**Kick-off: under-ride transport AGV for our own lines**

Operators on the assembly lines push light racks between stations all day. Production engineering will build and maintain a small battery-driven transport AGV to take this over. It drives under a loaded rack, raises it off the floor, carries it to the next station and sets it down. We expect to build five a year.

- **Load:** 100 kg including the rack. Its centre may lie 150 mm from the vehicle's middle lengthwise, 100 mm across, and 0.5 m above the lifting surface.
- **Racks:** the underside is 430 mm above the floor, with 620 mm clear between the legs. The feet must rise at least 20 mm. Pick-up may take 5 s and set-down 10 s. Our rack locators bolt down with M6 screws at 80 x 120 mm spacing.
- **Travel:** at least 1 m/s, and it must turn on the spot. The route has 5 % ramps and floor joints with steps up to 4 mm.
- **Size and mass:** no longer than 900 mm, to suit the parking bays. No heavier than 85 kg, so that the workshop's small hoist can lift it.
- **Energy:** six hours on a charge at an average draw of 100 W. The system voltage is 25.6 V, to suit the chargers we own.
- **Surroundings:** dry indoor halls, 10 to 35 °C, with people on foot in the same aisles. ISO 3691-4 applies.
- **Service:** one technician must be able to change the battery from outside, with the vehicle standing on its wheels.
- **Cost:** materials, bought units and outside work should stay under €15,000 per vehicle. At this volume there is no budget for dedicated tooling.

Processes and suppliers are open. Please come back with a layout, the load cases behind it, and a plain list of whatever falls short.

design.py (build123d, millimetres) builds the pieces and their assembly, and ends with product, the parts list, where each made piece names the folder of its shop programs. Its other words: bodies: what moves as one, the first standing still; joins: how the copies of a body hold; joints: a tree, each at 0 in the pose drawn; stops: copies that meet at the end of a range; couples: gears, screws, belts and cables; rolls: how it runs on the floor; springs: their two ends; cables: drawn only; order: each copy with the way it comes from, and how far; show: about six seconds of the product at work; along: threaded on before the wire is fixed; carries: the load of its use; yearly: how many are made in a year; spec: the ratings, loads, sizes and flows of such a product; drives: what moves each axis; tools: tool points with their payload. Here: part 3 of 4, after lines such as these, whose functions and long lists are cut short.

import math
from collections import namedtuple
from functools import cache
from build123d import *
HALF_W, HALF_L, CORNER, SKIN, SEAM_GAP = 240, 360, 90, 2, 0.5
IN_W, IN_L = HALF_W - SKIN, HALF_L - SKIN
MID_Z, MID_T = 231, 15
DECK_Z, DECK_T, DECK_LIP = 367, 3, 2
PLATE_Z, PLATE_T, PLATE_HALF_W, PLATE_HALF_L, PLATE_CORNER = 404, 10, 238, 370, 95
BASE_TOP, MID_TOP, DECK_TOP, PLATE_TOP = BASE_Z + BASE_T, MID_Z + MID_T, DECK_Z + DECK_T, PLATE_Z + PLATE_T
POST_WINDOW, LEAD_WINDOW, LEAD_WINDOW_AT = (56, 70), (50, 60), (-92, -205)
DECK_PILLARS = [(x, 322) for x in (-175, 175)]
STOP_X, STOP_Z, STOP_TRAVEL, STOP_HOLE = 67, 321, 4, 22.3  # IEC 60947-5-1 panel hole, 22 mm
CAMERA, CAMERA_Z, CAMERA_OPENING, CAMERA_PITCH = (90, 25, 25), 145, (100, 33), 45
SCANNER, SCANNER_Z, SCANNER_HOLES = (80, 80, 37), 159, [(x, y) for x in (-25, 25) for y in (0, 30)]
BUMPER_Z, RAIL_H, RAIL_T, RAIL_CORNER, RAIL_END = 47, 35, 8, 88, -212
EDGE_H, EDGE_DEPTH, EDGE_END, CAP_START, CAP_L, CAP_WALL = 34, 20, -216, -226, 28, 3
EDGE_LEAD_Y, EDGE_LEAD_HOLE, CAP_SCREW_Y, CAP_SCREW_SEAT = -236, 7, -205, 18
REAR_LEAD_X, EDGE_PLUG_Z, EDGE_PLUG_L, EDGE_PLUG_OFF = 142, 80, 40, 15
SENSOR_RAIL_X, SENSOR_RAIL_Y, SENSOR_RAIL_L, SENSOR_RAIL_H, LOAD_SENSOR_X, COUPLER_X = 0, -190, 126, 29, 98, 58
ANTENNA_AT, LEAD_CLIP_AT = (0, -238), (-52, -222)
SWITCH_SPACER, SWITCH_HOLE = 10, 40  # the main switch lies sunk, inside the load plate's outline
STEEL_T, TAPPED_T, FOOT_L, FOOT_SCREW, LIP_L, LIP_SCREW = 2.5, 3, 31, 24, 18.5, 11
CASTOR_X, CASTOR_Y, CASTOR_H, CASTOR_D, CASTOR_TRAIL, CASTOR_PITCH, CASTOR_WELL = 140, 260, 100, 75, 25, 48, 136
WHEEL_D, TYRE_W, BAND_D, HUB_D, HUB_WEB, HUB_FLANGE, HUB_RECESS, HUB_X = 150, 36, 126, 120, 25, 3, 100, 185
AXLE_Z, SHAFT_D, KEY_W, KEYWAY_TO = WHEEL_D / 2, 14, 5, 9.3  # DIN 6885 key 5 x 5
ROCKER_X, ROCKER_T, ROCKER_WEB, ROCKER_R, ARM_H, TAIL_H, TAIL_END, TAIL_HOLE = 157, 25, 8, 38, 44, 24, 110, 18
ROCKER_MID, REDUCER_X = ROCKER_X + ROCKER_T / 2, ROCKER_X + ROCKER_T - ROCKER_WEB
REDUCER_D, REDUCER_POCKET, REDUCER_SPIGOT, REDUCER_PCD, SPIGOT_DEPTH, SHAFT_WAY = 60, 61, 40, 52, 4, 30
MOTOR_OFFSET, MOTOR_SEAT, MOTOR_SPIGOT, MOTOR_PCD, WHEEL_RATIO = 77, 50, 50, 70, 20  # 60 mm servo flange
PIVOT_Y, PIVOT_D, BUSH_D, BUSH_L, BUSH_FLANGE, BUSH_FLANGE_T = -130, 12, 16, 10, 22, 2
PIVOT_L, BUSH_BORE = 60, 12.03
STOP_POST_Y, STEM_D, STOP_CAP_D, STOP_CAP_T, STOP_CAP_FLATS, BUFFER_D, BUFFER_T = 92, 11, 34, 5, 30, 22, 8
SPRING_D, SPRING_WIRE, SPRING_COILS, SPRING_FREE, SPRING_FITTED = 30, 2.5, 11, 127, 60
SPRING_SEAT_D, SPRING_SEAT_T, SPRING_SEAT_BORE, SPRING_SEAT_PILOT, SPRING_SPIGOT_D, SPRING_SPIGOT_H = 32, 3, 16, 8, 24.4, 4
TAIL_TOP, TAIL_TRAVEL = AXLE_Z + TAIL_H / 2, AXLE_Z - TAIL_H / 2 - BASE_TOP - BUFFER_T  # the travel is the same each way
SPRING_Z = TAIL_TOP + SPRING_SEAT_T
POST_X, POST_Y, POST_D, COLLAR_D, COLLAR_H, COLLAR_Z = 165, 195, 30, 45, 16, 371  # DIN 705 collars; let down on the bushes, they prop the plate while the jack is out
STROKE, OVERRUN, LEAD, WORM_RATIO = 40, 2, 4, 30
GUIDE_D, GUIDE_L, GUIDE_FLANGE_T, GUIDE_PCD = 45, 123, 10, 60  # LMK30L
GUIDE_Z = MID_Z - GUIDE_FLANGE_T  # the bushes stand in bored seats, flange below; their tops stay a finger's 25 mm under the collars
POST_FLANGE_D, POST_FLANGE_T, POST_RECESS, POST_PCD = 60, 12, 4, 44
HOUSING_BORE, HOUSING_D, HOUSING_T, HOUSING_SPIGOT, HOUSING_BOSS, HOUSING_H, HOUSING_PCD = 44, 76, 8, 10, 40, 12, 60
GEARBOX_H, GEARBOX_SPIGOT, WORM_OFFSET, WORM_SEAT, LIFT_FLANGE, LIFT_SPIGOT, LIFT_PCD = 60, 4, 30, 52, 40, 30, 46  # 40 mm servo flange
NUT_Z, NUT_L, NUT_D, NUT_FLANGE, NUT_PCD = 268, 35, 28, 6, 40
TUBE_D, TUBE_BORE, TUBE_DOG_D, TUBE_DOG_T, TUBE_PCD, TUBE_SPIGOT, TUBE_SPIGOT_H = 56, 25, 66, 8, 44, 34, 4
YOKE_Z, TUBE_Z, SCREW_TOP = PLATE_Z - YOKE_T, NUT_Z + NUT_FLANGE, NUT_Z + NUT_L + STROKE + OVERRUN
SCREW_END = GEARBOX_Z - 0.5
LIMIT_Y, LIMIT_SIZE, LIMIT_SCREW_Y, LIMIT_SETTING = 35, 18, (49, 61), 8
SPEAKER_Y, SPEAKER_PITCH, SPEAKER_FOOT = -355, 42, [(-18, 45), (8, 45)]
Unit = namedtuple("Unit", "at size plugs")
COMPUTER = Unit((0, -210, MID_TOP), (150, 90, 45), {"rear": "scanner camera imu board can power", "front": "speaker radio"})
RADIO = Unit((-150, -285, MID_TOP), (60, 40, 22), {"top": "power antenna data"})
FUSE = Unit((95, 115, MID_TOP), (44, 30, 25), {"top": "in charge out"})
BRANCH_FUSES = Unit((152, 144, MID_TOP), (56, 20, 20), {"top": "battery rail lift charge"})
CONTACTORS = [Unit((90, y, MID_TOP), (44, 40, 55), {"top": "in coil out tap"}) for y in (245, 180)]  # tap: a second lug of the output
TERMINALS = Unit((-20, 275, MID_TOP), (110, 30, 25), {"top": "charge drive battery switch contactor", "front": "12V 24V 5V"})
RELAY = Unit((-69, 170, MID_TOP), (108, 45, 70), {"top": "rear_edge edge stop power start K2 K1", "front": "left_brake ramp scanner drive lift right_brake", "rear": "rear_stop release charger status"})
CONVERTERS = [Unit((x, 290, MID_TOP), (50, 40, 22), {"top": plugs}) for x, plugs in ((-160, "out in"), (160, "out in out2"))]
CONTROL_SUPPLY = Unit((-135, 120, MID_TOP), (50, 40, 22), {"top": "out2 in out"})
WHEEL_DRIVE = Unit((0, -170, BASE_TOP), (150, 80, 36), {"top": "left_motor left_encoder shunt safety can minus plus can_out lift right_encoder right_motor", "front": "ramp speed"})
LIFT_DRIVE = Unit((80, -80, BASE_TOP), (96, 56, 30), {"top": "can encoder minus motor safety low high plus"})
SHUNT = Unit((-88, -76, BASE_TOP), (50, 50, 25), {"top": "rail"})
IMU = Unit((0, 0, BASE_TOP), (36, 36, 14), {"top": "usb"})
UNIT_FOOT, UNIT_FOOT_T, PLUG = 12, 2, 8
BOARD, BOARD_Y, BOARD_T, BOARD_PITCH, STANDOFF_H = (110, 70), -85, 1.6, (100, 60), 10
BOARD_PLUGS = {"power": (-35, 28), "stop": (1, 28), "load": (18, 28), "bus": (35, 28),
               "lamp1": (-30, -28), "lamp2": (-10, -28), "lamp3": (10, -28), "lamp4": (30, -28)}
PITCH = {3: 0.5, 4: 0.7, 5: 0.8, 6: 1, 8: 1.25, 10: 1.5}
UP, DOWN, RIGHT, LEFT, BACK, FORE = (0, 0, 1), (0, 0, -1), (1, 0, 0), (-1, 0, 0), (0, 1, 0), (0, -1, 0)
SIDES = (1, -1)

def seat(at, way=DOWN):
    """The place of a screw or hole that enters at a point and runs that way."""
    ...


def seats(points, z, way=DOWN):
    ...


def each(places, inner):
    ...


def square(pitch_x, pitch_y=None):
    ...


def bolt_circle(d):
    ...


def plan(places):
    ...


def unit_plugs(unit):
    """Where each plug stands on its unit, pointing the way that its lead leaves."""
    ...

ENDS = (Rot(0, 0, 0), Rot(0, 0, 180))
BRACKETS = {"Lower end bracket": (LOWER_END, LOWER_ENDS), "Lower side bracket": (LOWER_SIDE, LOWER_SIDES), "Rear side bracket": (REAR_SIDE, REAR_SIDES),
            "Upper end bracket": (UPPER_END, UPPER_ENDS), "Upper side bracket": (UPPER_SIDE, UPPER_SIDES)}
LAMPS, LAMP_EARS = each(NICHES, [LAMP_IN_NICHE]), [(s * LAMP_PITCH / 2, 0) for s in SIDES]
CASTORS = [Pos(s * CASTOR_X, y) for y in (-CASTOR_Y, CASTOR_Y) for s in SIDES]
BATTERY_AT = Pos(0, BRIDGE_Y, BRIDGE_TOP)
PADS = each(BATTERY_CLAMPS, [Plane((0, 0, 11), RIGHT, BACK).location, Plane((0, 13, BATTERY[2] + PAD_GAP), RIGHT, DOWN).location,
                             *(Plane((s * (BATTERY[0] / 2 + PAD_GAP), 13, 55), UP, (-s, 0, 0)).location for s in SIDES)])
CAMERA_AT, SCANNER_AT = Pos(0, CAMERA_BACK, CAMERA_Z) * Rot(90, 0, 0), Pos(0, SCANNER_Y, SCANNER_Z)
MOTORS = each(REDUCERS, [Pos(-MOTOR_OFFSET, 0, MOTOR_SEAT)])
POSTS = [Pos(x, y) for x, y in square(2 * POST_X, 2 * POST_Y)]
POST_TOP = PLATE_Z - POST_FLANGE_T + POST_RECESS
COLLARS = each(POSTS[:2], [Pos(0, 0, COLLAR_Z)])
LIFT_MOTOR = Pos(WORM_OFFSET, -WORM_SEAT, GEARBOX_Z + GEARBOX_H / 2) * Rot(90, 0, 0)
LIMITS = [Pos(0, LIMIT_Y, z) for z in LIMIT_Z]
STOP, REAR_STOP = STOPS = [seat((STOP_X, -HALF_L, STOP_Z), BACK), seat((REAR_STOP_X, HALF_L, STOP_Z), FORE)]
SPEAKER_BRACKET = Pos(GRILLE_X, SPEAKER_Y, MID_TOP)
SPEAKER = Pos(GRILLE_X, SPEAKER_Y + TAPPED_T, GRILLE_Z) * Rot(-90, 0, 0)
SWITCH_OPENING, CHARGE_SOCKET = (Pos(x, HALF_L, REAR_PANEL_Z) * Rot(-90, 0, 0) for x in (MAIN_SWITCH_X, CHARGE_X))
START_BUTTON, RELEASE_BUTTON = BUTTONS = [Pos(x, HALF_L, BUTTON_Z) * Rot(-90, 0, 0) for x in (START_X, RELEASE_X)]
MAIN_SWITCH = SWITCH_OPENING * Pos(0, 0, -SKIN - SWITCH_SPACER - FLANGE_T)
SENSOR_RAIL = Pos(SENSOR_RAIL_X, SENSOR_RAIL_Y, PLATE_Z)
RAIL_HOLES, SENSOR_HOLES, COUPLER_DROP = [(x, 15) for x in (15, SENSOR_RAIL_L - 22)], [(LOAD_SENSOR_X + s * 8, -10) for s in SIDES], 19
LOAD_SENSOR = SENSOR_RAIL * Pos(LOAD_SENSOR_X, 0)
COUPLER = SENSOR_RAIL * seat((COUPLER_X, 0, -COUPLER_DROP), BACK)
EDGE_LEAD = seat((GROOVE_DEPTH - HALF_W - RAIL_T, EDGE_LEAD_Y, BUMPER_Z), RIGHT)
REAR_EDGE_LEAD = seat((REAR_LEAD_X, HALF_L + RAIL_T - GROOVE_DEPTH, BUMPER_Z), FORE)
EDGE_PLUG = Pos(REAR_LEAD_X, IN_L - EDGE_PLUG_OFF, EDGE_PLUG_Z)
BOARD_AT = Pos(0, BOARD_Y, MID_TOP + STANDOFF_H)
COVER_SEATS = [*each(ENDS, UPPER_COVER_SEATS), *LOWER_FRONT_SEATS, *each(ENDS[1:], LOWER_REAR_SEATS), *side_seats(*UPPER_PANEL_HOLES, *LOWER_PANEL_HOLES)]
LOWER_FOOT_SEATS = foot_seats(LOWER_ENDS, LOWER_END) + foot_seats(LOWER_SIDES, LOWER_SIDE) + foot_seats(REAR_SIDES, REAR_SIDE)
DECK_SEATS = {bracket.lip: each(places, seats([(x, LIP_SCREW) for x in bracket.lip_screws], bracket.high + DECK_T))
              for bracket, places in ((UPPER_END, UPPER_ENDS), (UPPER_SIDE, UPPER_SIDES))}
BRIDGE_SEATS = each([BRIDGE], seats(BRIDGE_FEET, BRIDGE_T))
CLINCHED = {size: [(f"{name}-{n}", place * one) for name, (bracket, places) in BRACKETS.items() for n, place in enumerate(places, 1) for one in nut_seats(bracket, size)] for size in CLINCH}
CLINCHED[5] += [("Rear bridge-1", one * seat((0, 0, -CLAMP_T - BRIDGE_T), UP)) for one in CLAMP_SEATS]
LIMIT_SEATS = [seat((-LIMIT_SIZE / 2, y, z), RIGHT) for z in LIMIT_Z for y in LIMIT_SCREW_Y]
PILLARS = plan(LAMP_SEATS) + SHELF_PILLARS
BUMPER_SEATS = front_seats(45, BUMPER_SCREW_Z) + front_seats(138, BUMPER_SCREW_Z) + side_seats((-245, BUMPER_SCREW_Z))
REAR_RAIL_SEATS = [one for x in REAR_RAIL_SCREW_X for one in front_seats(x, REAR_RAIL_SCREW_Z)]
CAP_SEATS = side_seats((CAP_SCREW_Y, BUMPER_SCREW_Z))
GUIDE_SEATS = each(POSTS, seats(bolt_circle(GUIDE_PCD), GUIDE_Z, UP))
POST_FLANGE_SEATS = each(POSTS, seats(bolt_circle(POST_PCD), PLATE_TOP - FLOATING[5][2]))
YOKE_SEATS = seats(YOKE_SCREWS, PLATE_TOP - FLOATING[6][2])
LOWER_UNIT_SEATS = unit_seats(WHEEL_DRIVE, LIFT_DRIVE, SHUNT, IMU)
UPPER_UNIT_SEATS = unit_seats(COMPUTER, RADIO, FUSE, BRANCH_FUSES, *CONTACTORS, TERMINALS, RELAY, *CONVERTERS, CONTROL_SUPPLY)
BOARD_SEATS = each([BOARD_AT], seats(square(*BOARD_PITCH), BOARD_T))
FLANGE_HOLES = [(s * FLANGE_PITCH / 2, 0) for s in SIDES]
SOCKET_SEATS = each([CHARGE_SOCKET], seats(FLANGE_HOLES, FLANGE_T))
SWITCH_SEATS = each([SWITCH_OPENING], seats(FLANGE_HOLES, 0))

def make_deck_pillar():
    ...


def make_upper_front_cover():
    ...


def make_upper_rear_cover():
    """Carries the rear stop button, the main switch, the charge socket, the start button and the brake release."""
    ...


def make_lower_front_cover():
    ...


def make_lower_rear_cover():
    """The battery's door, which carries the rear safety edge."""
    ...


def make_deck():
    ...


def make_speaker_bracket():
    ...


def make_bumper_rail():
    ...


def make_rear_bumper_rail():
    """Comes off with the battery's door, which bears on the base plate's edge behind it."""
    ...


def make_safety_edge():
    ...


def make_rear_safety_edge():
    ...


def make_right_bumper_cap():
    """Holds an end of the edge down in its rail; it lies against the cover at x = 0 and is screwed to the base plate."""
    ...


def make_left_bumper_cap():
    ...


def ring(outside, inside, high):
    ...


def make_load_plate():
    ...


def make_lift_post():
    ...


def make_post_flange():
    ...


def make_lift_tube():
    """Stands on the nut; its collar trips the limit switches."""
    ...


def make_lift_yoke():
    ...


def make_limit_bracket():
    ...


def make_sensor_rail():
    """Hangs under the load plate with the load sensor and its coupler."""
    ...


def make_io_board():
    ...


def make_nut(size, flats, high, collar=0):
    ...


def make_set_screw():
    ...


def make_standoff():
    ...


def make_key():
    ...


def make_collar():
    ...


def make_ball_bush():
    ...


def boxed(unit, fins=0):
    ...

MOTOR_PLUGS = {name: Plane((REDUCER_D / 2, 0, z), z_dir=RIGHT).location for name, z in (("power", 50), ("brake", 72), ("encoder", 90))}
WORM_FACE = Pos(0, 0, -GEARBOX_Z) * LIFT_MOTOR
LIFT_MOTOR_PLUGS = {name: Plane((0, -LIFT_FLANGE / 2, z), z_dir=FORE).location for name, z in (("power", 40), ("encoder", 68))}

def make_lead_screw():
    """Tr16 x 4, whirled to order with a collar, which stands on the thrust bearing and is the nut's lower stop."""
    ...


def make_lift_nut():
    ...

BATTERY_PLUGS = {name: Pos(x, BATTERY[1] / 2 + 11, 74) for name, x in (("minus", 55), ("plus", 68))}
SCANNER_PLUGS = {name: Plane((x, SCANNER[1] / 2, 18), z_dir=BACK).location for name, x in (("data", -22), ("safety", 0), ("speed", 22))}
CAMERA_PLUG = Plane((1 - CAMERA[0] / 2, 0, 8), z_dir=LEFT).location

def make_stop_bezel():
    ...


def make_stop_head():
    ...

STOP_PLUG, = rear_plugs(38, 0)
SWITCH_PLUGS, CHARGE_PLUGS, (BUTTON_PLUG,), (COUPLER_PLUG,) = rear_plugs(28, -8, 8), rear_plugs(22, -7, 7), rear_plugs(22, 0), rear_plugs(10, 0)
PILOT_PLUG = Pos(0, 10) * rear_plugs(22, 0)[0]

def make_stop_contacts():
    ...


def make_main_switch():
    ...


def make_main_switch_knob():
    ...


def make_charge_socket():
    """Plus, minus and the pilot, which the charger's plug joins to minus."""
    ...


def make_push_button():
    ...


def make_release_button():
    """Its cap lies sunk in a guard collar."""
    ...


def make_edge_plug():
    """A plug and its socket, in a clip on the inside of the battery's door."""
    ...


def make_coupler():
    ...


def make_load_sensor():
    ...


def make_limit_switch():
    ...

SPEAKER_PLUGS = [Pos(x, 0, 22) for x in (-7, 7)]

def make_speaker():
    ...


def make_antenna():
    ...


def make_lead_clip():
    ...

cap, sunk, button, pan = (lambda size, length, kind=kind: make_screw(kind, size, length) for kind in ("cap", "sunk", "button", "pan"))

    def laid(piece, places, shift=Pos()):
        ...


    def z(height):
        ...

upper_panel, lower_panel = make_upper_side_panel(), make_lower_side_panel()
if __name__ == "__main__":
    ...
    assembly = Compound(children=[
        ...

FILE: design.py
        *laid(cap(6, 35), seats(bolt_circle(HOUSING_PCD), MID_TOP + HOUSING_T)),  # Gearbox screw
        make_lead_screw(),  # Lead screw-1
        Pos(5.5, 0, SCREW_END) * make_key(),  # Key-1
        z(NUT_Z) * make_lift_nut(),  # Lift nut-1
        z(TUBE_Z) * make_lift_tube(),  # Lift tube-1
        *laid(cap(5, 16), seats(bolt_circle(NUT_PCD), NUT_Z, UP)),  # Lift nut screw
        z(YOKE_Z) * make_lift_yoke(),  # Lift yoke-1
        *laid(sunk(6, 30), seats(bolt_circle(TUBE_PCD), PLATE_Z)),  # Yoke screw
        *laid(make_ball_bush(), POSTS, z(GUIDE_Z)),  # Ball bush
        *laid(cap(6, 20), GUIDE_SEATS),  # Ball bush screw
        *laid(make_lift_post(), POSTS, z(POST_TOP)),  # Lift post
        *laid(make_post_flange(), POSTS, z(PLATE_Z - POST_FLANGE_T)),  # Post flange
        *laid(sunk(10, 25), POSTS, z(PLATE_Z)),  # Post screw
        *laid(make_collar(), COLLARS),  # Stop collar
        *laid(make_set_screw(), COLLARS, seat((0, -POST_D / 2 - 8, COLLAR_H / 2), BACK)),  # Collar screw
        z(PLATE_Z) * make_load_plate(),  # Load plate-1
        *laid(cap(5, 16), POST_FLANGE_SEATS),  # Post flange screw
        *laid(cap(6, 16), YOKE_SEATS),  # Load plate screw
        SENSOR_RAIL * make_sensor_rail(),  # Sensor rail-1
        *laid(cap(4, 12), each([SENSOR_RAIL], seats(RAIL_HOLES, -TAPPED_T, UP))),  # Sensor rail screw
        LOAD_SENSOR * make_load_sensor(),  # Load sensor-1
        *laid(cap(3, 16), [SENSOR_RAIL * seat((x, -12, drop), BACK) for x, drop in SENSOR_HOLES]),  # Load sensor screw
        COUPLER * make_coupler(),  # Coupler-1
        COUPLER * seat((0, 0, -TAPPED_T), UP) * make_nut(12, 15, 3),  # Coupler nut-1
        make_limit_bracket(),  # Limit bracket-1
        *laid(make_limit_switch(), LIMITS),  # Limit switch
        *laid(cap(3, 25), LIMIT_SEATS),  # Limit switch screw
        *laid(make_nut(3, 5.5, 2.4, 1.6), LIMIT_SEATS, seat((0, 0, -LIMIT_SIZE - STEEL_T), UP)),  # Limit switch nut
        Pos(COMPUTER.at) * boxed(COMPUTER, fins=14),  # Computer-1
        Pos(RADIO.at) * boxed(RADIO),  # Radio-1
        Pos(FUSE.at) * boxed(FUSE),  # Fuse holder-1
        Pos(BRANCH_FUSES.at) * boxed(BRANCH_FUSES),  # Branch fuse holder-1
        *laid(boxed(CONTACTORS[0]), [Pos(unit.at) for unit in CONTACTORS]),  # Contactor
        Pos(TERMINALS.at) * boxed(TERMINALS),  # Terminal block-1
        Pos(RELAY.at) * boxed(RELAY),  # Safety relay-1
        Pos(CONVERTERS[0].at) * boxed(CONVERTERS[0]),  # Converter 12 V-1
        Pos(CONVERTERS[1].at) * boxed(CONVERTERS[1]),  # Converter 5 V-1
        Pos(CONTROL_SUPPLY.at) * boxed(CONTROL_SUPPLY),  # Converter 24 V-1
        Pos(WHEEL_DRIVE.at) * boxed(WHEEL_DRIVE),  # Wheel drive-1
        Pos(LIFT_DRIVE.at) * boxed(LIFT_DRIVE),  # Lift drive-1
        Pos(SHUNT.at) * boxed(SHUNT),  # Shunt regulator-1
        Pos(IMU.at) * boxed(IMU),  # Inertial sensor-1
        *laid(cap(4, 8), LOWER_UNIT_SEATS),  # Lower unit screw, thread lock
        *laid(cap(4, 8), UPPER_UNIT_SEATS),  # Upper unit screw, thread lock
        *laid(make_standoff(), seats(plan(BOARD_SEATS), MID_TOP)),  # Standoff
        BOARD_AT * make_io_board(),  # IO board-1
        *laid(cap(3, 8), BOARD_SEATS),  # Board screw
        SPEAKER_BRACKET * make_speaker_bracket(),  # Speaker bracket-1
        SPEAKER * make_speaker(),  # Speaker-1
        *laid(cap(3, 6), each([SPEAKER], seats(square(SPEAKER_PITCH), 3))),  # Speaker screw
        make_upper_front_cover(),  # Upper front cover-1
        ENDS[1] * make_upper_rear_cover(),  # Upper rear cover-1
        make_lower_front_cover(),  # Lower front cover-1
        ENDS[1] * make_lower_rear_cover(),  # Lower rear cover-1
        *laid(upper_panel, [Pos(IN_W, 0), Pos(-HALF_W, 0)]),  # Upper side panel
        *laid(lower_panel, [Pos(IN_W, 0), Pos(-HALF_W, 0)]),  # Lower side panel
        *laid(pan(5, 8), COVER_SEATS),  # Cover screw, locking patch
        *laid(make_stop_bezel(), STOPS),  # Stop button bezel
        *laid(make_stop_head(), STOPS),  # Stop button
        *laid(make_stop_contacts(), STOPS),  # Stop button contacts
        MAIN_SWITCH * make_main_switch(),  # Main switch-1
        MAIN_SWITCH * make_main_switch_knob(),  # Main switch knob-1

        CHARGE_SOCKET * make_charge_socket(),  # Charge socket-1
        *laid(button(4, 12), SOCKET_SEATS),  # Rear panel screw
        *laid(button(4, 25), SWITCH_SEATS),  # Main switch screw
        *laid(ring(8, 4.3, SWITCH_SPACER), SWITCH_SEATS, z(-SKIN - SWITCH_SPACER)),  # Main switch spacer
        *laid(make_nut(4, 7, 3.2, 1.8), each([MAIN_SWITCH, CHARGE_SOCKET * z(-SKIN)], seats(FLANGE_HOLES, 0, UP))),  # Rear panel nut
        START_BUTTON * make_push_button(),  # Start button-1
        RELEASE_BUTTON * make_release_button(),  # Brake release button-1
        *laid(make_nut(16, 19, 3), BUTTONS, seat((0, 0, -SKIN), UP)),  # Button nut
        make_bumper_rail(),  # Bumper rail-1
        *laid(sunk(4, 20), BUMPER_SEATS, z(RAIL_T)),  # Bumper screw
        *laid(ring(EDGE_LEAD_HOLE + 0.3, 3.2, 10), [EDGE_LEAD, REAR_EDGE_LEAD], Rot(180, 0, 0)),  # Grommet
        make_safety_edge(),  # Safety edge-1
        Pos(HALF_W, CAP_START, BUMPER_Z) * make_right_bumper_cap(),  # Right bumper cap-1
        Pos(-HALF_W, CAP_START, BUMPER_Z) * make_left_bumper_cap(),  # Left bumper cap-1
        *laid(cap(4, 30), CAP_SEATS, z(CAP_SCREW_SEAT)),  # Bumper cap screw
        ENDS[1] * make_rear_bumper_rail(),  # Rear bumper rail-1
        *laid(sunk(4, 20), each(ENDS[1:], REAR_RAIL_SEATS), z(RAIL_T)),  # Rear bumper screw
        *laid(make_nut(4, 7, 3.2, 1.8), each(ENDS[1:], REAR_RAIL_SEATS), seat((0, 0, -SKIN), UP)),  # Rear bumper nut
        ENDS[1] * make_rear_safety_edge(),  # Rear safety edge-1
        EDGE_PLUG * make_edge_plug(),  # Edge plug-1
        *laid(make_deck_pillar(), seats(DECK_PILLARS, MID_TOP)),  # Deck pillar
        *laid(sunk(5, 25), seats(DECK_PILLARS, MID_Z, UP)),  # Deck pillar screw
        z(DECK_Z) * make_deck(),  # Deck-1
        *laid(button(5, 12), seats(DECK_PILLARS, DECK_TOP)),  # Deck corner screw, locking patch
        *laid(button(5, 8), DECK_SEATS[5]),  # Deck screw, locking patch
        *laid(button(3, 8), DECK_SEATS[3]),  # Deck side screw, locking patch
        Pos(*ANTENNA_AT, DECK_TOP) * make_antenna(),  # Antenna-1
        Pos(*LEAD_CLIP_AT, DECK_TOP) * make_lead_clip(),  # Lead clip-1
    ])


def copies(name, *numbers):
    """Copies of a piece: those with the numbers given, or with one number, that one."""
    return [f"{name}-{n}" for n in numbers or (1,)]


def first(name, count, skip=0):
    return copies(name, *range(skip + 1, skip + count + 1))


def made(names, material, finish):
    return {name: {"folder": name.lower().replace(" ", "_"), "material": material, "finish": finish} for name in names.split(", ")}


def bought(what, finish=None, grams=None, threads=None, **more):
    return {key: value for key, value in {"bought": what, "finish": finish, "grams": grams, "threads": threads, **more}.items() if value}


def threads(places, d, depth, pitch=None, male=False):
    return [{"male": male, "d": d, "pitch": pitch or PITCH[d], "from": list(p.position), "to": list((p * Pos(0, 0, -depth)).position)} for p in places]


def put(names, way=UP, travel=60):
    return {"put": [names + "-1"] if isinstance(names, str) and names[0] != "@" else [names] if isinstance(names, str) else names, "from": list(way), "travel": travel}


def facing(place):
    return tuple(round(v) for v in Plane(place).z_dir)


def driven(name, places):
    """Steps that put screws in, each from the side of its head."""
    steps = {}
    for number, place in enumerate(places, 1):
        steps.setdefault(facing(place), []).append(f"{name}-{number}")
    return [put(names, way, 40) for way, names in steps.items()]


def group(name, start, *steps):
    return {"group": name, "steps": [{"put": start if isinstance(start, list) else [start]}, *steps]}


PLATE, SHEET, STEEL = "aluminium 6061-T6", "aluminium 5052-H32", "steel DC01"
BRIGHT, SATIN, BLACK, ZINC = "aluminium", "aluminium", "black plastic", "zinc steel"
SERVO = "brushless servo motor 24 V 200 W, 0.64 N m, 3000 rpm, 60 mm flange, with 1.3 N m brake and 2500-line encoder"
REDUCER = "right-angle planetary reducer 20:1, size 60, 1.2 kN radial"
LIFT_SERVO = "brushless servo motor 24 V 100 W, 0.22 N m, 4500 rpm, 40 mm flange, with encoder"
WORM_GEAR = "worm gearbox 30:1, 30 mm centres, 12 mm hollow shaft, 44 mm spigot, 15 N m"
JACK = "lead screw Tr16x4 with collar and flanged bronze nut, ends machined"
CASTOR = "swivel castor 75 mm, polyurethane, ball bearings, 150 kg"
TYRE = "press-on polyurethane tyre 150 x 36 on a 120 mm steel band"
LAMP = "LED signal lamp, green, 24 V 1.5 W"
SAFETY_SCANNER = "safety laser scanner, type 3, PL d, 270 degrees, 3 m protective field, 24 V 4 W, OSSD pair, warning field output, two encoder inputs, Ethernet"
DEPTH_CAMERA = "depth camera 90 x 25 x 25, USB 5 V 2 W"
STOP_BUTTON = "emergency stop button 22 mm, 29 mm head, latching, turn to release"
ISOLATOR = "rotary battery main switch 48 V 100 A, with detent"
THRUST_BEARING = "thrust ball bearing 51101, 12 x 26 x 9"

# Every screw that has no lock nut or locking patch is set with medium thread lock.
pieces = {
    **made("Base plate, Middle plate, Load plate, Rocker, Castor carrier, Castor pillar, Clevis, Stop post, Spring seat, Wheel hub, Post flange, Thrust housing, Lamp pillar, Deck pillar", PLATE, BRIGHT),
    **made("Lift tube, Lift yoke", PLATE, "black paint"),
    **made("Upright, Bumper rail, Rear bumper rail", "aluminium 6063-T6", BRIGHT),
    **made("Rear bridge, Battery clamp, Cover rib, Front lamp niche, Rear lamp niche", SHEET, BRIGHT),
    **made("Upper front cover, Upper rear cover, Lower front cover, Lower rear cover, Lower side panel", SHEET, SATIN),
    **made("Slot floor, Sensor bracket, Upper side panel", SHEET, "black paint"),
    **made("Deck", "acrylic", BLACK),
    **made("Lower end bracket, Lower side bracket, Rear side bracket, Upper end bracket, Upper side bracket, Limit bracket", STEEL, ZINC),
    **made("End washer", "structural steel S355", ZINC),
    **made("Sensor rail, Speaker bracket", STEEL, "black paint"),
    **made("Pivot bush", "phosphor bronze", "phosphor bronze"),
    **made("Rocker spring", "spring steel", "blackened steel"),
    **made("Lift post", "hardened shaft steel", "steel"),
    **made("Buffer", "rubber NBR", "black rubber"),
    **made("Right bumper cap, Left bumper cap", "PA12", BLACK),
    **made("IO board", "FR4", "green plastic"),
    **{name: bought(what) for what, names in {
        "ISO10642 M10x25": "Post screw", "ISO10642 M8x30": "Upright screw; Castor pillar screw", "ISO10642 M6x30": "Yoke screw", "ISO10642 M6x20": "Base screw",
        "ISO10642 M5x25": "Deck pillar screw", "ISO10642 M5x16": "Reducer screw", "ISO10642 M4x20": "Pillar screw; Bumper screw; Rear bumper screw", "ISO4762 M8x25": "Carrier screw, thread lock",
        "ISO4762 M6x35": "Gearbox screw", "ISO4762 M6x25": "Front castor screw", "ISO4762 M6x20": "Ball bush screw; Rear castor screw", "ISO4762 M6x14": "Bridge screw, thread lock",
        "ISO4762 M5x16": "Lift nut screw; End screw, thread lock", "ISO4762 M5x12": "Clamp screw", "ISO4762 M5x10": "Lower bracket screw; Upper bracket screw", "CLINCH M5": "Clinch nut M5", "CLINCH M3": "Clinch nut M3",
        "ISO4762 M4x12": "Motor screw; Lift motor screw; Lamp screw; Sensor bracket screw; Sensor rail screw", "ISO4762 M4x8": "Scanner screw; Lower unit screw, thread lock; Upper unit screw, thread lock",
        "ISO4762 M3x25": "Limit switch screw", "ISO4762 M3x16": "Load sensor screw", "ISO4762 M3x8": "Board screw", "ISO4762 M3x6": "Sensor screw; Speaker screw",
        "ISO7045 M5x8": "Cover screw, locking patch", "ISO7380 M4x25": "Main switch screw", "ISO7380 M4x12": "Rear panel screw", "ISO4026 M8x8": "Collar screw", "ISO2338 5x16": "Dowel", "ISO7089 M10": "Pivot washer",
        "ISO7040 M10": "Pivot nut", "ISO7040 M6": "Castor nut", "ISO10511 M4": "Rear panel nut; Rear bumper nut", "ISO10511 M3": "Limit switch nut",
    }.items() for name in names.split("; ")},
    "Deck screw, locking patch": bought("ISO7380 M5x8", "blackened steel"),
    "Deck corner screw, locking patch": bought("ISO7380 M5x12", "blackened steel"),
    "Deck side screw, locking patch": bought("ISO7380 M3x8", "blackened steel"),
    "Post flange screw": bought("ISO4762 M5x16", ZINC),
    "Load plate screw": bought("ISO4762 M6x16", ZINC),
    "Bumper cap screw": bought("ISO4762 M4x30", "blackened steel"),
    "Main switch spacer": bought("aluminium spacer 8 x 4.3 x 10", BRIGHT, 1),
    "Slot floor screw": bought("ISO10642 M3x8", "blackened steel"),
    "Pivot screw": bought("shoulder screw ISO 7379, 12 x 60, M10", "blackened steel", 79, threads([Pos(0, 0, -PIVOT_L)], 10, 16, 1.5, True)),
    "Diamond pin": bought("diamond locating pin 5 x 16 with collar, hardened", "steel", 2),
    "Standoff": bought("brass standoff M3 x 10, male and female", "brass", 2, threads([Pos()], 3, 6, male=True) + threads([Pos(0, 0, STANDOFF_H)], 3, 8)),
    "Key": bought("parallel key DIN 6885, 4 x 4 x 30", "steel", 4),
    "Castor plate": bought(CASTOR, ZINC, 140),
    "Castor fork": bought(CASTOR, ZINC, 170),
    "Castor wheel": bought(CASTOR, "#c8952d plastic", 150),
    "Tyre": bought(TYRE, "#c8952d rubber", 220),
    "Tyre band": bought(TYRE, "steel", 320, material="mild steel S235"),
    "Reducer case": bought(REDUCER, "dark grey paint", 1100, threads([seat((0, y, z), LEFT) for y, z in bolt_circle(REDUCER_PCD)], 5, 11) + threads(each([Pos(-MOTOR_OFFSET, 0)], seats(bolt_circle(MOTOR_PCD), MOTOR_SEAT)), 4, 10)),
    "Reducer output": bought(REDUCER, "steel", 380, threads([Pos(0, 0, HUB_X - REDUCER_X + HUB_WEB - 0.5)], 5, 12)),
    "Reducer input": bought(REDUCER, "steel", 140),
    "Wheel motor stator": bought(SERVO, "black paint", 620),
    "Wheel motor rotor": bought(SERVO, "steel", 330),
    "Wheel motor brake": bought(SERVO, "dark grey paint", 380),
    "Wheel motor encoder": bought(SERVO, BLACK, 60),
    "Worm gearbox": bought(WORM_GEAR, "grey paint", 650, threads(seats(bolt_circle(HOUSING_PCD), GEARBOX_H), 6, 15) + threads(each([WORM_FACE], seats(bolt_circle(LIFT_PCD), 0)), 4, 10)),
    "Worm": bought(WORM_GEAR, "steel", 90),
    "Worm wheel": bought(WORM_GEAR, "phosphor bronze", 320),
    "Lift motor stator": bought(LIFT_SERVO, "black paint", 350),
    "Lift motor rotor": bought(LIFT_SERVO, "steel", 140),
    "Lead screw": bought(JACK, "steel", 210, threads([seat((0, 0, SCREW_TOP)), seat((0, 0, SCREW_END), UP)], 5, 12)),
    "Lift nut": bought(JACK, "phosphor bronze", 190),
    "Thrust bearing housing ring": bought(THRUST_BEARING, "steel", 11),
    "Thrust bearing shaft ring": bought(THRUST_BEARING, "steel", 11),
    "Ball bush": bought("flanged linear ball bush LMK30L, 30 x 45 x 123, with wipers", "steel", 560),
    "Stop collar": bought("shaft collar DIN 705 A30", "blackened steel", 105, threads([seat((0, -COLLAR_D / 2, COLLAR_H / 2), BACK)], 8, (COLLAR_D - POST_D) / 2)),
    "Battery": bought("LiFePO4 battery 25.6 V 30 Ah (768 Wh), 60 A, with protection board, thermistor and handle", "#24466e plastic", 7000),
    "Computer": bought("fanless computer 12 V 25 W with CAN, RS-485, Ethernet and USB", "dark grey paint", 850),
    "Radio": bought("wireless LAN bridge 5 V 3 W", "light grey plastic", 70),
    "Antenna": bought("self-adhesive wireless LAN antenna with coaxial lead", BLACK, 12),
    "Fuse holder": bought("fuse holder with 40 A 32 V bolt-in fuse", BLACK, 50),
    "Branch fuse holder": bought("two-way holder with 15 A and 10 A 32 V blade fuses", BLACK, 35),
    "Contactor": bought("DC contactor 48 V 50 A, coil 24 V 3 W with suppressor, mirror contact", BLACK, 190),
    "Terminal block": bought("two-pole distribution terminal block 60 A, with three 5 A fused outlets", "light grey plastic", 130),
    "Safety relay": bought("programmable two-channel safety relay 24 V 4 W with OSSD, encoder and two safety edge inputs, monitored start, ramp monitor (SS1), four delayed 3 A safety contacts and two STO outputs", "yellow plastic", 390),
    "Converter 12 V": bought("DC-DC converter 24 V to 12 V, 60 W", BRIGHT, 100),
    "Converter 5 V": bought("DC-DC converter 24 V to 5 V, 15 W", BRIGHT, 80),
    "Converter 24 V": bought("regulated DC-DC converter 18-36 V to 24 V, 75 W", BRIGHT, 120),
    "Shunt regulator": bought("shunt regulator for a 24 V drive rail, opens at 31 V, 20 W, 600 W peak", BRIGHT, 110),
    "Wheel drive": bought("two-axis servo drive 24 V, 2 x 10 A, 30 A peak, with STO, quick-stop input, logic supply, inrush limiter, encoder outputs, CAN", "dark grey paint", 520),
    "Lift drive": bought("brushless servo drive 24 V 6 A, 15 A peak, with STO, logic supply, inrush limiter, limit inputs, CAN", "dark grey paint", 190),
    "Inertial sensor": bought("six-axis inertial sensor, USB 5 V 0.3 W", "orange plastic", 30),
    "Laser scanner": bought(SAFETY_SCANNER, BLACK, 410, threads(seats(SCANNER_HOLES, 0, UP), 4, 7)),
    "Scanner window": bought(SAFETY_SCANNER, "#1c2022 plastic", 40),
    "Depth camera": bought(DEPTH_CAMERA, BRIGHT, 68, threads(seats([(s * CAMERA_PITCH / 2, 0) for s in SIDES], 0, UP), 3, 4)),
    "Camera glass": bought(DEPTH_CAMERA, BLACK, 5),
    "Lamp base": bought(LAMP, "dark grey paint", 35),
    "Lamp LEDs": bought(LAMP, "#10ff90 plastic", 12),
    "Lamp lens": bought(LAMP, "clear", 12),
    "Speaker": bought("speaker 50 mm with amplifier, 5 V 3 W", BLACK, 60),
    "Load sensor": bought("photoelectric sensor, diffuse, 24 V 0.5 W, PNP", BLACK, 20),
    "Coupler": bought("M12 panel coupler, 4 poles", "chrome", 15, threads([Pos()], 12, 10, 1, True)),
    "Coupler nut": bought("panel nut M12 x 1", "chrome", 2, threads([Pos(0, 0, 3)], 12, 3, 1)),
    "Grommet": bought("rubber sleeve grommet for a 7 mm hole, 3 mm cable", "black rubber", 1, material="rubber EPDM"),
    "Battery lead grommet": bought("rubber sleeve grommet for a 32 mm hole", "black rubber", 10, material="rubber EPDM"),
    "Window liner": bought("self-adhesive rubber strip 20 x 2, cut to length", "black rubber", 26, material="rubber EPDM"),
    "Foam pad": bought("self-adhesive EPDM foam pad 60 x 12 x 3, faced with polyethylene slip film", "black rubber", 0.4, material="foam"),
    "Lead clip": bought("self-adhesive cable clip 4.5 mm", BLACK, 2),
    "Limit switch": bought("inductive proximity switch 18 x 18, 4 mm range on all metals, 24 V 0.3 W, PNP, normally closed", "orange plastic", 30),
    "Stop button bezel": bought(STOP_BUTTON, "#b8a020 plastic", 12, threads([Pos(0, 0, -1)], 22, 13, 1, True)),
    "Stop button": bought(STOP_BUTTON, "#b8302c plastic", 10),
    "Stop button contacts": bought("screw-on contact block, 2 NC, 24 V 2 A", BLACK, 25, threads([Pos(0, 0, -SKIN)], 22, 14, 1)),
    "Main switch": bought(ISOLATOR, BLACK, 90),
    "Main switch knob": bought(ISOLATOR, "red plastic", 10),
    "Charge socket": bought("keyed touch-proof charge socket 29.2 V 16 A, two poles and a pilot contact", BLACK, 35),
    "Start button": bought("push button 16 mm, 1 NO, 24 V 1 A", "chrome", 18, threads([Pos()], 16, 14, 1, True)),
    "Brake release button": bought("momentary push button 16 mm with guard collar, 1 NO and 1 NC, 24 V 1 A", "blue plastic", 20, threads([Pos()], 16, 14, 1, True)),
    "Button nut": bought("panel nut M16 x 1", "chrome", 3, threads([Pos(0, 0, 3)], 16, 3, 1)),
    "Safety edge": bought("pressure-sensitive safety edge, hollow EPDM 34 x 20, 8.2 kOhm, with clip foot for a C-rail", "#1e2422 rubber", 420, material="rubber EPDM"),
    "Rear safety edge": bought("pressure-sensitive safety edge, hollow EPDM 34 x 20, 8.2 kOhm, with sealed ends and clip foot for a C-rail", "#1e2422 rubber", 370, material="rubber EPDM"),
    "Edge plug": bought("keyed M8 plug and socket, 2 poles, in a self-adhesive clip", BLACK, 10),
}


def plug(place, socket):
    """The end of a plug, pointing along its lead."""
    if isinstance(place, Unit):
        place, socket = Pos(place.at), unit_plugs(place)[socket]
    return place * socket * Pos(0, 0, PLUG)


def board_plug(name):
    return BOARD_AT * Pos(*BOARD_PLUGS[name], BOARD_T)


def lead(d, finish, start, end, way, on="frame"):
    """A cable between two plugs. way: its straight runs, each an axis and where the run ends (level with the far plug, if no number follows).
    Bends have a radius of three diameters and one. A lead from a rocker ("on") is tied to it as far as its second run along x, which flexes."""
    corners, radius = [start.position], 3 * d + 1
    for run in way.split():
        point, axis = list(corners[-1]), "xyz".index(run[0])
        point[axis] = float(run[1:] or list(end.position)[axis])
        corners.append(Vector(point))
    corners.append(end.position)
    ways = [(b - a).normalized() for a, b in zip(corners, corners[1:])]
    points = [(corners[0], ways[0])]
    for corner, before, after in zip(corners[1:], ways, ways[1:]):
        points += [(corner - before * radius, before), (corner + after * radius, after)]
    points.append((corners[-1], ways[-1]))
    tied = 2 * [k for k, along in enumerate(ways) if along.X][1] if on != "frame" else 0
    return {"d": d, "finish": finish, "through": [[on if k <= tied else "frame", list(at), list(along)] for k, (at, along) in enumerate(points)
                                                  if k == 0 or (at - points[k - 1][0]).length > 0.5]}


# Supply rails
# 25.6 V, 40 A fuse: battery, fuse, main switch, terminal block; 6 mm2 single cores. The charge socket (29.2 V, 10 A, 2.5 mm2) joins behind that fuse through one of 15 A.
# 25.6 V drive rail, 20 A, 60 A for seconds: terminal block, contactors K1 and K2 in series, wheel drive. The lift drive (6 A, 2.5 mm2) is fed from K2 through a 10 A fuse.
#   The shunt regulator takes what the motors feed back when the contactors are open or the battery is full.
# 25.6 V, 5 A fuses in the terminal block: the three converters.
# 24 V regulated, 3.1 A: the I/O board (0.4 A) and the safety relay (1.9 A), which passes it on to both coils, both brakes, the scanner and the logic of both drives.
# 12 V, 5 A: computer. 5 V, 3 A: radio and speaker. Camera and inertial sensor: USB, from the computer.
# Wheel motors and encoders: wheel drive. Lift motor, encoder and both limit switches: lift drive. Both drives: CAN from the computer.
# Safety relay, inputs: both stop buttons (two channels each), both safety edges, the scanner's OSSD pair and warning output, the wheels' encoders, the charge socket's pilot,
#   start button, brake release, the contactors' mirror contacts (in the coil leads).
#   Every stop is of category 1 (SS1). The relay takes STO from the lift drive at once, and opens the wheel drive's quick-stop input ("ramp" lead): the motors brake at 0.5 m/s2 forward and at 0.9 in reverse,
#   which forward asks at most 141 N of the tyres' 180 at full droop, so the wheels roll on. The encoders come back in the same lead. At standstill, after 2.4 s at most, the relay opens its own contacts
#   in the two brake leads, takes STO from the wheel drive and drops K1 and K2. The computer and the drives' logic stay on.
#   The brakes only hold; they close on turning wheels only if the supply fails, the drive's ready line drops or the speed leaves the ramp.
#   Charging: the charger's plug joins the socket's pilot to minus. As long as it is in, live or not, the relay keeps K1, K2 and both drives off and the brakes shut;
#   after it is pulled, the vehicle waits for the start button.
#   Brake release: the brakes are open, with the drives off, only while it is held down and the wheels stay under 0.5 m/s; let go, they close.
#   The vehicle parks itself with a tenth of its charge left, which is enough for that.
# Scanner: it picks its fields by the wheels' speed, which the wheel drive passes on from the encoders. At 1.18 m/s the protective field is 2 m long, for 0.18 m of delay and 1.39 m of ramp;
#   a warning field of 3 m first slows the vehicle to 0.3 m/s, within 1.48 m at 0.5 m/s2, while the protective field shortens with the speed. Its measured points go to the computer by Ethernet.
# Rear: the safety edge guards it, so the relay trips above 0.1 m/s in reverse; that stop takes 10 mm, within the edge's overtravel.
#   Turning on the spot, the corners are held to 0.1 m/s (0.2 rad/s), with the lamps flashing and a tone.
# Lift: the gap under the load plate is open. The plate goes down only at a standstill, its last 20 mm at 3 mm/s, with the same warning; after a stop, the start button first raises it.
# Lamps: two MOSFET outputs of the I/O board. The relay's state and the load sensor: its two 24 V inputs. The board: RS-485 from the computer. There is no fan.
# The leads are bundled and tied to adhesive mounts near each plug; ties and mounts are left out
RED, DARK, GREY, ORANGE, YELLOW, BLUE = (f"{colour} rubber" for colour in ("red", "black", "grey", "orange", "yellow", "blue"))
K1, K2 = CONTACTORS
CLIP_Z = DECK_TOP + 8
LEAD_RISER = Pos(LEAD_WINDOW_AT[0], LEAD_CLIP_AT[1], DECK_Z - 4) * Rot(180, 0, 0)
cables = [
    lead(5, RED, plug(BATTERY_AT, BATTERY_PLUGS["plus"]), plug(FUSE, "in"), "z295 y305 x35 y x"),
    lead(5, DARK, plug(BATTERY_AT, BATTERY_PLUGS["minus"]), plug(TERMINALS, "battery"), "z305 y x"),
    lead(5, RED, plug(FUSE, "out"), plug(MAIN_SWITCH, SWITCH_PLUGS[1]), "z360 x y280 z"),
    lead(5, RED, plug(MAIN_SWITCH, SWITCH_PLUGS[0]), plug(TERMINALS, "switch"), "y240 z265 x z300 y"),
    lead(5, RED, plug(TERMINALS, "contactor"), plug(K1, "in"), "z295 y210 z330 y x"),
    lead(5, RED, plug(K1, "out"), plug(K2, "in"), "z325 x130 y x"),
    lead(5, RED, plug(K2, "out"), plug(WHEEL_DRIVE, "plus"), "z325 y-62 z175 y x"),
    lead(5, DARK, plug(TERMINALS, "drive"), plug(WHEEL_DRIVE, "minus"), "z315 x70 z355 y-70 z190 y x"),
    lead(5, RED, plug(FUSE, "charge"), plug(BRANCH_FUSES, "battery"), "z295 y80 x y"),
    lead(3, RED, plug(CHARGE_SOCKET, CHARGE_PLUGS[1]), plug(BRANCH_FUSES, "charge"), "y165 z305 x y"),
    lead(3, DARK, plug(CHARGE_SOCKET, CHARGE_PLUGS[0]), plug(TERMINALS, "charge"), "y320 x y"),
    lead(6, ORANGE, plug(MOTORS[0], MOTOR_PLUGS["power"]), plug(WHEEL_DRIVE, "right_motor"), "x170 y-60 z135 x y", on="right rocker"),
    lead(6, ORANGE, plug(MOTORS[1], MOTOR_PLUGS["power"]), plug(WHEEL_DRIVE, "left_motor"), "x-170 y-60 z135 x y", on="left rocker"),
    lead(4, GREY, plug(MOTORS[0], MOTOR_PLUGS["encoder"]), plug(WHEEL_DRIVE, "right_encoder"), "x155 y-50 z160 x y", on="right rocker"),
    lead(4, GREY, plug(MOTORS[1], MOTOR_PLUGS["encoder"]), plug(WHEEL_DRIVE, "left_encoder"), "x-155 y-50 z160 x y", on="left rocker"),
    lead(3, YELLOW, plug(MOTORS[0], MOTOR_PLUGS["brake"]), plug(RELAY, "right_brake"), "x155 y55 x75 z y100 x", on="right rocker"),
    lead(3, YELLOW, plug(MOTORS[1], MOTOR_PLUGS["brake"]), plug(RELAY, "left_brake"), "x-160 y60 x z", on="left rocker"),
    lead(5, DARK, plug(WHEEL_DRIVE, "shunt"), plug(SHUNT, "rail"), "z100 y-135 x y"),
    lead(5, RED, plug(K2, "tap"), plug(BRANCH_FUSES, "rail"), "z325 y x"),
    lead(3, RED, plug(BRANCH_FUSES, "lift"), plug(LIFT_DRIVE, "plus"), "z285 y-50 z120 x y"),
    lead(3, DARK, plug(WHEEL_DRIVE, "lift"), plug(LIFT_DRIVE, "minus"), "z110 y x"),
    lead(5, ORANGE, plug(LIFT_DRIVE, "motor"), plug(LIFT_MOTOR, LIFT_MOTOR_PLUGS["power"]), "z115 y-45 x y"),
    lead(4, GREY, plug(LIFT_DRIVE, "encoder"), plug(LIFT_MOTOR, LIFT_MOTOR_PLUGS["encoder"]), "z105 x0 y x"),
    lead(4, GREY, plug(WHEEL_DRIVE, "can_out"), plug(LIFT_DRIVE, "can"), "z100 y-140 x0 y x"),
    lead(4, GREY, plug(COMPUTER, "can"), plug(WHEEL_DRIVE, "can"), "y-70 x-65 z190 y x"),
    lead(4, DARK, plug(TERMINALS, "12V"), plug(CONVERTERS[0], "in"), "y230 x z290 y"),
    lead(4, DARK, plug(TERMINALS, "5V"), plug(CONVERTERS[1], "in"), "y235 x50 y z295 x"),
    lead(4, DARK, plug(TERMINALS, "24V"), plug(CONTROL_SUPPLY, "in"), "y235 z290 x y"),
    lead(4, DARK, plug(CONTROL_SUPPLY, "out"), plug(RELAY, "power"), "z340 x y"),
    lead(4, DARK, plug(CONTROL_SUPPLY, "out2"), board_plug("power"), "z305 y x"),
    lead(4, DARK, plug(CONVERTERS[0], "out"), plug(COMPUTER, "power"), "z295 y225 z x"),
    lead(3, DARK, plug(CONVERTERS[1], "out"), plug(RADIO, "power"), "z290 y270 z315 x-35 z360 y x"),
    lead(3, DARK, plug(CONVERTERS[1], "out2"), plug(SPEAKER, SPEAKER_PLUGS[0]), "z360 x70 y-290 x z"),
    lead(3, YELLOW, plug(RELAY, "K1"), plug(K1, "coil"), "z335 y x"),
    lead(3, YELLOW, plug(RELAY, "K2"), plug(K2, "coil"), "z340 y200 z320 x y"),
    lead(4, YELLOW, plug(RELAY, "stop"), plug(STOP, STOP_PLUG), "z350 x-40 y-290 x z"),
    lead(4, YELLOW, plug(RELAY, "rear_stop"), plug(REAR_STOP, STOP_PLUG), "y220 z x-135 y285 x"),
    lead(3, YELLOW, plug(RELAY, "start"), plug(START_BUTTON, BUTTON_PLUG), "z345 y245 x-120 y305 z x"),
    lead(3, YELLOW, plug(RELAY, "release"), plug(RELEASE_BUTTON, BUTTON_PLUG), "y250 z345 x y285 z"),
    lead(3, YELLOW, plug(RELAY, "charger"), plug(CHARGE_SOCKET, PILOT_PLUG), "y245 x y305 z"),
    lead(4, YELLOW, plug(RELAY, "scanner"), plug(SCANNER_AT, SCANNER_PLUGS["safety"]), "y-45 z140 y-175 x z"),
    lead(4, YELLOW, plug(RELAY, "drive"), plug(WHEEL_DRIVE, "safety"), "y-45 x-90 z185 y x"),
    lead(4, YELLOW, plug(RELAY, "lift"), plug(LIFT_DRIVE, "safety"), "y-45 x z225 y"),
    lead(3, GREY, plug(RELAY, "status"), board_plug("stop"), "y215 z330 x-60 y x"),
    lead(4, GREY, plug(WHEEL_DRIVE, "speed"), plug(SCANNER_AT, SCANNER_PLUGS["speed"]), "y-235 x68 z x"),
    lead(5, YELLOW, plug(RELAY, "ramp"), plug(WHEEL_DRIVE, "ramp"), "y60 x-140 y-70 z125 y-240 x z"),
    lead(3, YELLOW, EDGE_LEAD * Rot(180, 0, 0), plug(RELAY, "edge"), "x-220 z140 x y-65 z335 y"),
    lead(3, YELLOW, REAR_EDGE_LEAD * Rot(180, 0, 0), EDGE_PLUG * Rot(180, 0, 0), "y"),
    lead(3, YELLOW, EDGE_PLUG * Pos(0, 0, EDGE_PLUG_L), plug(RELAY, "rear_edge"), "z135 y305 x195 y235 x145 y70 z345 x y"),  # slack, so that the door can be drawn back and unplugged
    lead(4, BLUE, plug(COMPUTER, "scanner"), plug(SCANNER_AT, SCANNER_PLUGS["data"]), "y-135 x-100 y-70 z210 y-125 x z"),
    lead(4, DARK, plug(COMPUTER, "camera"), plug(CAMERA_AT, CAMERA_PLUG), "y-135 z295 y-60 x-80 z175 y-90 z y"),
    lead(3, DARK, plug(COMPUTER, "imu"), plug(IMU, "usb"), "y-130 x-95 y-70 z145 x y"),
    lead(3, GREY, plug(COMPUTER, "board"), board_plug("bus"), "y-130 z290 x y"),
    lead(4, BLUE, plug(COMPUTER, "radio"), plug(RADIO, "data"), "y z295 x"),
    lead(3, GREY, plug(COMPUTER, "speaker"), plug(SPEAKER, SPEAKER_PLUGS[1]), "y-290 z x"),
    lead(3, DARK, seat((*ANTENNA_AT, DECK_TOP), UP), plug(RADIO, "antenna"), "z300 y x"),
    lead(3, GREY, LAMPS[0] * Rot(180, 0, 0), board_plug("lamp4"), "z145 x75 y-75 z295 x y"),
    lead(3, GREY, LAMPS[1] * Rot(180, 0, 0), board_plug("lamp1"), "z140 x-85 y-60 z300 x y"),
    lead(3, GREY, LAMPS[2] * Rot(180, 0, 0), board_plug("lamp2"), "z145 x-135 y-40 x-70 y-65 z280 x y"),
    lead(3, GREY, LAMPS[3] * Rot(180, 0, 0), board_plug("lamp3"), "z140 x135 y70 z305 y x"),
    lead(3, GREY, LIMITS[0] * seat((0, 36, 0), FORE), plug(LIFT_DRIVE, "low"), "y85 x y-45 z170 y"),
    lead(3, GREY, LIMITS[1] * seat((0, 36, 0), FORE), plug(LIFT_DRIVE, "high"), "y85 x80 y-50 z225 y x"),
    lead(4, DARK, board_plug("load"), LEAD_RISER, "z345 x-45 y x"),
    {"d": 3, "finish": DARK, "through": [["platform", list(COUPLER.position + at), way] for at, way in (
        ((0, -12, 0), FORE), ((20, -32, -2), RIGHT), ((LOAD_SENSOR_X - COUPLER_X, -12, -4), BACK))]},
]
cables[-2]["through"] += [  # on through the deck and its clip, and in a slack loop to the platform's coupler
    ["frame", [LEAD_WINDOW_AT[0] + 15, LEAD_CLIP_AT[1], CLIP_Z], RIGHT], ["frame", [LEAD_CLIP_AT[0] + 7, LEAD_CLIP_AT[1], CLIP_Z], RIGHT],
    ["frame", [-20, -195, 388], BACK], ["platform", [19, -135, 386], RIGHT], ["platform", list(plug(COUPLER, COUPLER_PLUG).position), FORE]]


# A rocker swings down until its tail meets the lower buffer, and up until its spring seat meets the upper one. Its pivot screw is free to turn in the fork, and is listed with the frame
TO_POST, SEAT_RISE = STOP_POST_Y - PIVOT_Y, SPRING_Z + SPRING_SPIGOT_H - AXLE_Z


def swing(face, reach):
    """The angle at which a face, so far from the rocker's middle line, meets a buffer's rim."""
    return round(math.degrees(math.atan2(face + TAIL_TRAVEL, reach) - math.asin(face / math.hypot(reach, face + TAIL_TRAVEL))), 2)


SWING = [-swing(TAIL_H / 2, TO_POST + BUFFER_D / 2), swing(SEAT_RISE, TO_POST + BUFFER_D / 2)]
MODULES = [(1, "right", 1), (2, "left", -1)]
bodies = {"frame": ["Base plate-1"]}
joints, stops, couples, drives, joins, springs, module_steps = [], [], [], [], [], [], []


def castor_steps(n, screws):
    return [put([f"Castor {part}-{n}" for part in ("plate", "fork", "wheel")], DOWN, 80), put(screws), put(first("Castor nut", 4, 4 * n - 4), DOWN, 100)]


for n, side, s in MODULES:
    out, inward, skip = (s, 0, 0), (-s, 0, 0), n - 1
    rocker, wheel, rotor = f"{side} rocker", f"{side} wheel", f"{side} rotor"
    motor = [f"Wheel motor {part}-{n}" for part in ("stator", "brake", "encoder", "rotor")]
    reducer = [f"Reducer {part}-{n}" for part in ("case", "output", "input")]
    bushes, pins, tyre = first("Pivot bush", 2, 2 * skip), [f"Dowel-{n}", f"Diamond pin-{n}"], [f"Tyre band-{n}", f"Tyre-{n}"]
    buffers, spring, spring_seat = first("Buffer", 2, 2 * skip), f"Rocker spring-{n}", f"Spring seat-{n}"
    bodies[rocker] = [f"Rocker-{n}", *bushes, spring_seat, reducer[0], *motor[:3], *first("Reducer screw", 4, 4 * skip), *first("Motor screw", 4, 4 * skip)]
    bodies[wheel] = [reducer[1], f"Wheel hub-{n}", *tyre, f"End washer-{n}", f"End screw, thread lock-{n}"]
    bodies[rotor] = [motor[3], reducer[2]]
    joints += [{"name": rocker, "type": "hinge", "on": "frame", "moves": rocker, "at": [s * ROCKER_MID, PIVOT_Y, AXLE_Z], "axis": RIGHT, "range": SWING},
               {"name": wheel, "type": "hinge", "on": rocker, "moves": wheel, "at": [s * HUB_X, 0, AXLE_Z], "axis": RIGHT},
               {"name": rotor, "type": "hinge", "on": rocker, "moves": rotor, "at": list(MOTORS[skip].position), "axis": UP}]
    stops += [{"joint": rocker, "at": at, "between": [copy, buffer]} for at, copy, buffer in zip(SWING, (f"Rocker-{n}", spring_seat), buffers)]
    springs.append({"copy": spring, "from": [rocker, [s * ROCKER_MID, STOP_POST_Y, SPRING_Z]], "to": ["frame", [s * ROCKER_MID, STOP_POST_Y, SPRING_Z + SPRING_FITTED]]})
    couples.append({"follows": rotor, "drive": wheel, "ratio": s * WHEEL_RATIO, "between": [reducer[2], reducer[1]], "unit": True})
    drives.append({"joint": wheel, "by": [motor[0], motor[3]], "rated": 11, "peak": 30, "speed": 900, "brake": True})
    joins += [*([pressed, f"Rocker-{n}", "press"] for pressed in (*bushes, spring_seat)), [tyre[0], f"Wheel hub-{n}", "press"],
              *([pin, f"Clevis-{n}", "press"] for pin in pins),
              [buffers[0], "Base plate-1", "glue"], [buffers[1], f"Stop post-{n}", "glue"], [f"{side.title()} bumper cap-1", "Safety edge-1", "glue"]]
    module_steps += [
        group(f"{side} clevis", f"Clevis-{n}", put(pins, DOWN)), put(f"@{side} clevis"), put(first("Base screw", 4, 4 * skip), DOWN), put(buffers[:1]),
        group(f"{side} tyre", f"Wheel hub-{n}", put(tyre, out)),
        group(f"{side} drive", f"Rocker-{n}", put(bushes[:1], out), put(bushes[1:], inward), put([spring_seat]), put(reducer, inward, 80), put(first("Reducer screw", 4, 4 * skip), out),
              put(motor), put(first("Motor screw", 4, 4 * skip), UP, 130), put(f"@{side} tyre", out), put(copies("End washer", n), out), put(copies("End screw, thread lock", n), out)),
        put(f"@{side} drive", UP, 150), put(copies("Pivot screw", n), out, 90), put(copies("Pivot washer", n), inward, 25), put(copies("Pivot nut", n), inward, 25),
        put([spring]), group(f"{side} post", f"Stop post-{n}", put(buffers[1:], DOWN, 80)), put(f"@{side} post", UP, 130), put(copies("Base screw", 8 + n), DOWN),
        put(first("Castor pillar", 3, 3 * skip)), put(first("Castor pillar screw", 3, 3 * skip), DOWN),
        group(f"{side} castor", f"Castor carrier-{n}", *castor_steps(n, first("Front castor screw", 4, 4 * skip))), put(f"@{side} castor", UP, 120), put(first("Carrier screw, thread lock", 3, 3 * skip))]

for n, place in enumerate(CASTORS, 1):
    bodies[f"castor fork {n}"], bodies[f"castor wheel {n}"] = copies("Castor fork", n), copies("Castor wheel", n)
    joints += [{"name": f"castor swivel {n}", "type": "hinge", "on": "frame", "moves": f"castor fork {n}", "at": list(place.position + (0, 0, CASTOR_H - 10)), "axis": UP},
               {"name": f"castor axle {n}", "type": "hinge", "on": f"castor fork {n}", "moves": f"castor wheel {n}", "at": list(place.position + (0, CASTOR_TRAIL, CASTOR_D / 2)), "axis": RIGHT}]

bodies |= {
    "platform": ["Load plate-1", "Lift yoke-1", "Lift tube-1", "Lift nut-1", "Sensor rail-1", "Load sensor-1", "Coupler-1", "Coupler nut-1",
                 *(copy for name, count in (("Lift post", 4), ("Post flange", 4), ("Post screw", 4), ("Post flange screw", 16), ("Stop collar", 2), ("Collar screw", 2),
                                            ("Yoke screw", 4), ("Load plate screw", 6), ("Lift nut screw", 4), ("Sensor rail screw", 2), ("Load sensor screw", 2)) for copy in first(name, count))],
    "lead screw": ["Lead screw-1", "Key-1", "Worm wheel-1", "Thrust bearing shaft ring-1", *copies("End washer", 3, 4), *copies("End screw, thread lock", 3, 4)],
    "lift rotor": ["Lift motor rotor-1", "Worm-1"], "main switch": ["Main switch knob-1"]}

# The lift works from 0 to STROKE between its switches; its range runs on to the hard stops, which are both on the screw and load neither guides nor bearings.
# The main switch turns all round, from detent to detent.
joints += [
    {"name": "lift", "type": "slide", "on": "frame", "moves": "platform", "at": [POST_X, -POST_Y, GUIDE_Z + GUIDE_L / 2], "axis": UP, "range": [-OVERRUN, STROKE + OVERRUN]},
    {"name": "lead screw", "type": "hinge", "on": "frame", "moves": "lead screw", "at": [0, 0, MID_Z], "axis": UP},
    {"name": "lift rotor", "type": "hinge", "on": "frame", "moves": "lift rotor", "at": list(LIFT_MOTOR.position), "axis": FORE},
    {"name": "main switch", "type": "hinge", "on": "frame", "moves": "main switch", "at": list(MAIN_SWITCH.position), "axis": BACK, "holds_by": ["Main switch knob-1", "Main switch-1"]}]
stops += [{"joint": "lift", "at": -OVERRUN, "between": ["Lift nut-1", "Lead screw-1"]}, {"joint": "lift", "at": STROKE + OVERRUN, "between": ["Lift nut-1", "End washer-3"]}]
for n, (name, place, way) in enumerate(zip(("stop button", "rear stop button"), STOPS, (BACK, FORE)), 1):
    bodies[name], pair = copies("Stop button", n), [f"Stop button-{n}", f"Stop button bezel-{n}"]
    joints.append({"name": name, "type": "slide", "on": "frame", "moves": name, "at": list(place.position), "axis": way, "range": [0, STOP_TRAVEL], "holds_by": pair})
    stops += [{"joint": name, "at": at, "between": pair} for at in (0, STOP_TRAVEL)]
couples += [{"follows": "lead screw", "drive": "lift", "ratio": -360 / LEAD, "between": ["Lead screw-1", "Lift nut-1"], "unit": True},
            {"follows": "lift rotor", "drive": "lead screw", "ratio": WORM_RATIO, "between": ["Worm-1", "Worm wheel-1"], "unit": True}]
# The lift drive's current limit sets rated and peak. The screw locks itself, so the motor has no brake.
drives.append({"joint": "lift", "by": ["Lift motor stator-1", "Lift motor rotor-1"], "rated": 1500, "peak": 3000, "speed": 10})
CLINCH_NUTS = [(f"Clinch nut M{size}-{n}", host, place) for size, found in CLINCHED.items() for n, (host, place) in enumerate(found, 1)]
joins += [["Grommet-1", "Bumper rail-1", "press"], ["Safety edge-1", "Bumper rail-1", "snap"], ["Antenna-1", "Deck-1", "glue"], ["Lead clip-1", "Deck-1", "glue"],
          ["Grommet-2", "Rear bumper rail-1", "press"], ["Rear safety edge-1", "Rear bumper rail-1", "snap"], ["Edge plug-1", "Lower rear cover-1", "glue"],
          ["Battery lead grommet-1", "Middle plate-1", "press"], *([liner, "Middle plate-1", "glue"] for liner in first("Window liner", 2)),
          *([pad, f"Battery clamp-{n}", "glue"] for n in (1, 2) for pad in first("Foam pad", 4, 4 * n - 4)), *([nut, host, "press"] for nut, host, _ in CLINCH_NUTS),
          # The scanner, the camera and the lamps come whole, closed as their makers close them
          ["Scanner window-1", "Laser scanner-1", "glue"], ["Camera glass-1", "Depth camera-1", "glue"],
          *([f"Lamp {part}-{n}", f"Lamp base-{n}", "glue"] for part in ("LEDs", "lens") for n in range(1, 5))]


def clinch_steps(host):
    return [put([nut], facing(place), 15) for nut, holder, place in CLINCH_NUTS if holder == host]


def bracket_steps(*names):
    """Each bracket gets its clinch nuts on the press, and is then stood in its place."""
    hosts = [host for name in names for host in first(name, len(BRACKETS[name][1]))]
    return [step for host in hosts for step in (group(f"clinched {host.lower()}", host, *clinch_steps(host)), put(f"@clinched {host.lower()}"))]


def padded(n):
    pads = zip(first("Foam pad", 4, 4 * n - 4), PADS[4 * n - 4:])
    return group(f"padded clamp {n}", f"Battery clamp-{n}", *(put([pad], facing(place), 10) for pad, place in pads))


order = [
    {"put": ["Base plate-1"]},
    *module_steps,
    *bracket_steps("Lower end bracket", "Lower side bracket", "Rear side bracket"), put(first("Lower bracket screw", len(LOWER_FOOT_SEATS))),
    padded(1), padded(2),
    group("rear castors", "Rear bridge-1", *clinch_steps("Rear bridge-1"), *castor_steps(3, first("Rear castor screw", 4)), *castor_steps(4, first("Rear castor screw", 4, 4)),
          put("@padded clamp 1", FORE), put(first("Clamp screw", 3), FORE)),
    put("@rear castors", UP, 220), put(first("Bridge screw, thread lock", len(BRIDGE_SEATS))),
    put(first("Upright", 6)), put(first("Upright screw", 6), DOWN),
    put(["Wheel drive-1", "Lift drive-1", "Shunt regulator-1", "Inertial sensor-1"]), put(first("Lower unit screw, thread lock", len(LOWER_UNIT_SEATS))),
    put(first("Lamp pillar", len(PILLARS))), put(first("Pillar screw", len(PILLARS)), DOWN),
    group("sensors", "Sensor bracket-1", put(["Laser scanner-1", "Scanner window-1"]), put(first("Scanner screw", 4), DOWN), put(["Depth camera-1", "Camera glass-1"], FORE), put(first("Sensor screw", 2), BACK, 70)),
    put("@sensors"), put(first("Sensor bracket screw", 4)), put([*first("Front lamp niche", 2), *first("Rear lamp niche", 2)]),
    *(put([f"Lamp {part}-{n}" for part in ("base", "LEDs", "lens")]) for n in range(1, 5)), put(first("Lamp screw", 8)),
    put("Slot floor"), put(first("Slot floor screw", 4)),
    group("ram", ["Lead screw-1", "Lift nut-1"], put(copies("End washer", 3)), put(copies("End screw, thread lock", 3)), put("Lift tube", UP, 100), put(first("Lift nut screw", 4), DOWN)),
    group("housing", "Thrust housing-1", put(["Thrust bearing housing ring-1", "Thrust bearing shaft ring-1"])),
    group("gearmotor", ["Worm gearbox-1", "Worm wheel-1", "Worm-1"], put(["Lift motor stator-1", "Lift motor rotor-1"], FORE), put(first("Lift motor screw", 4), FORE, 100)),
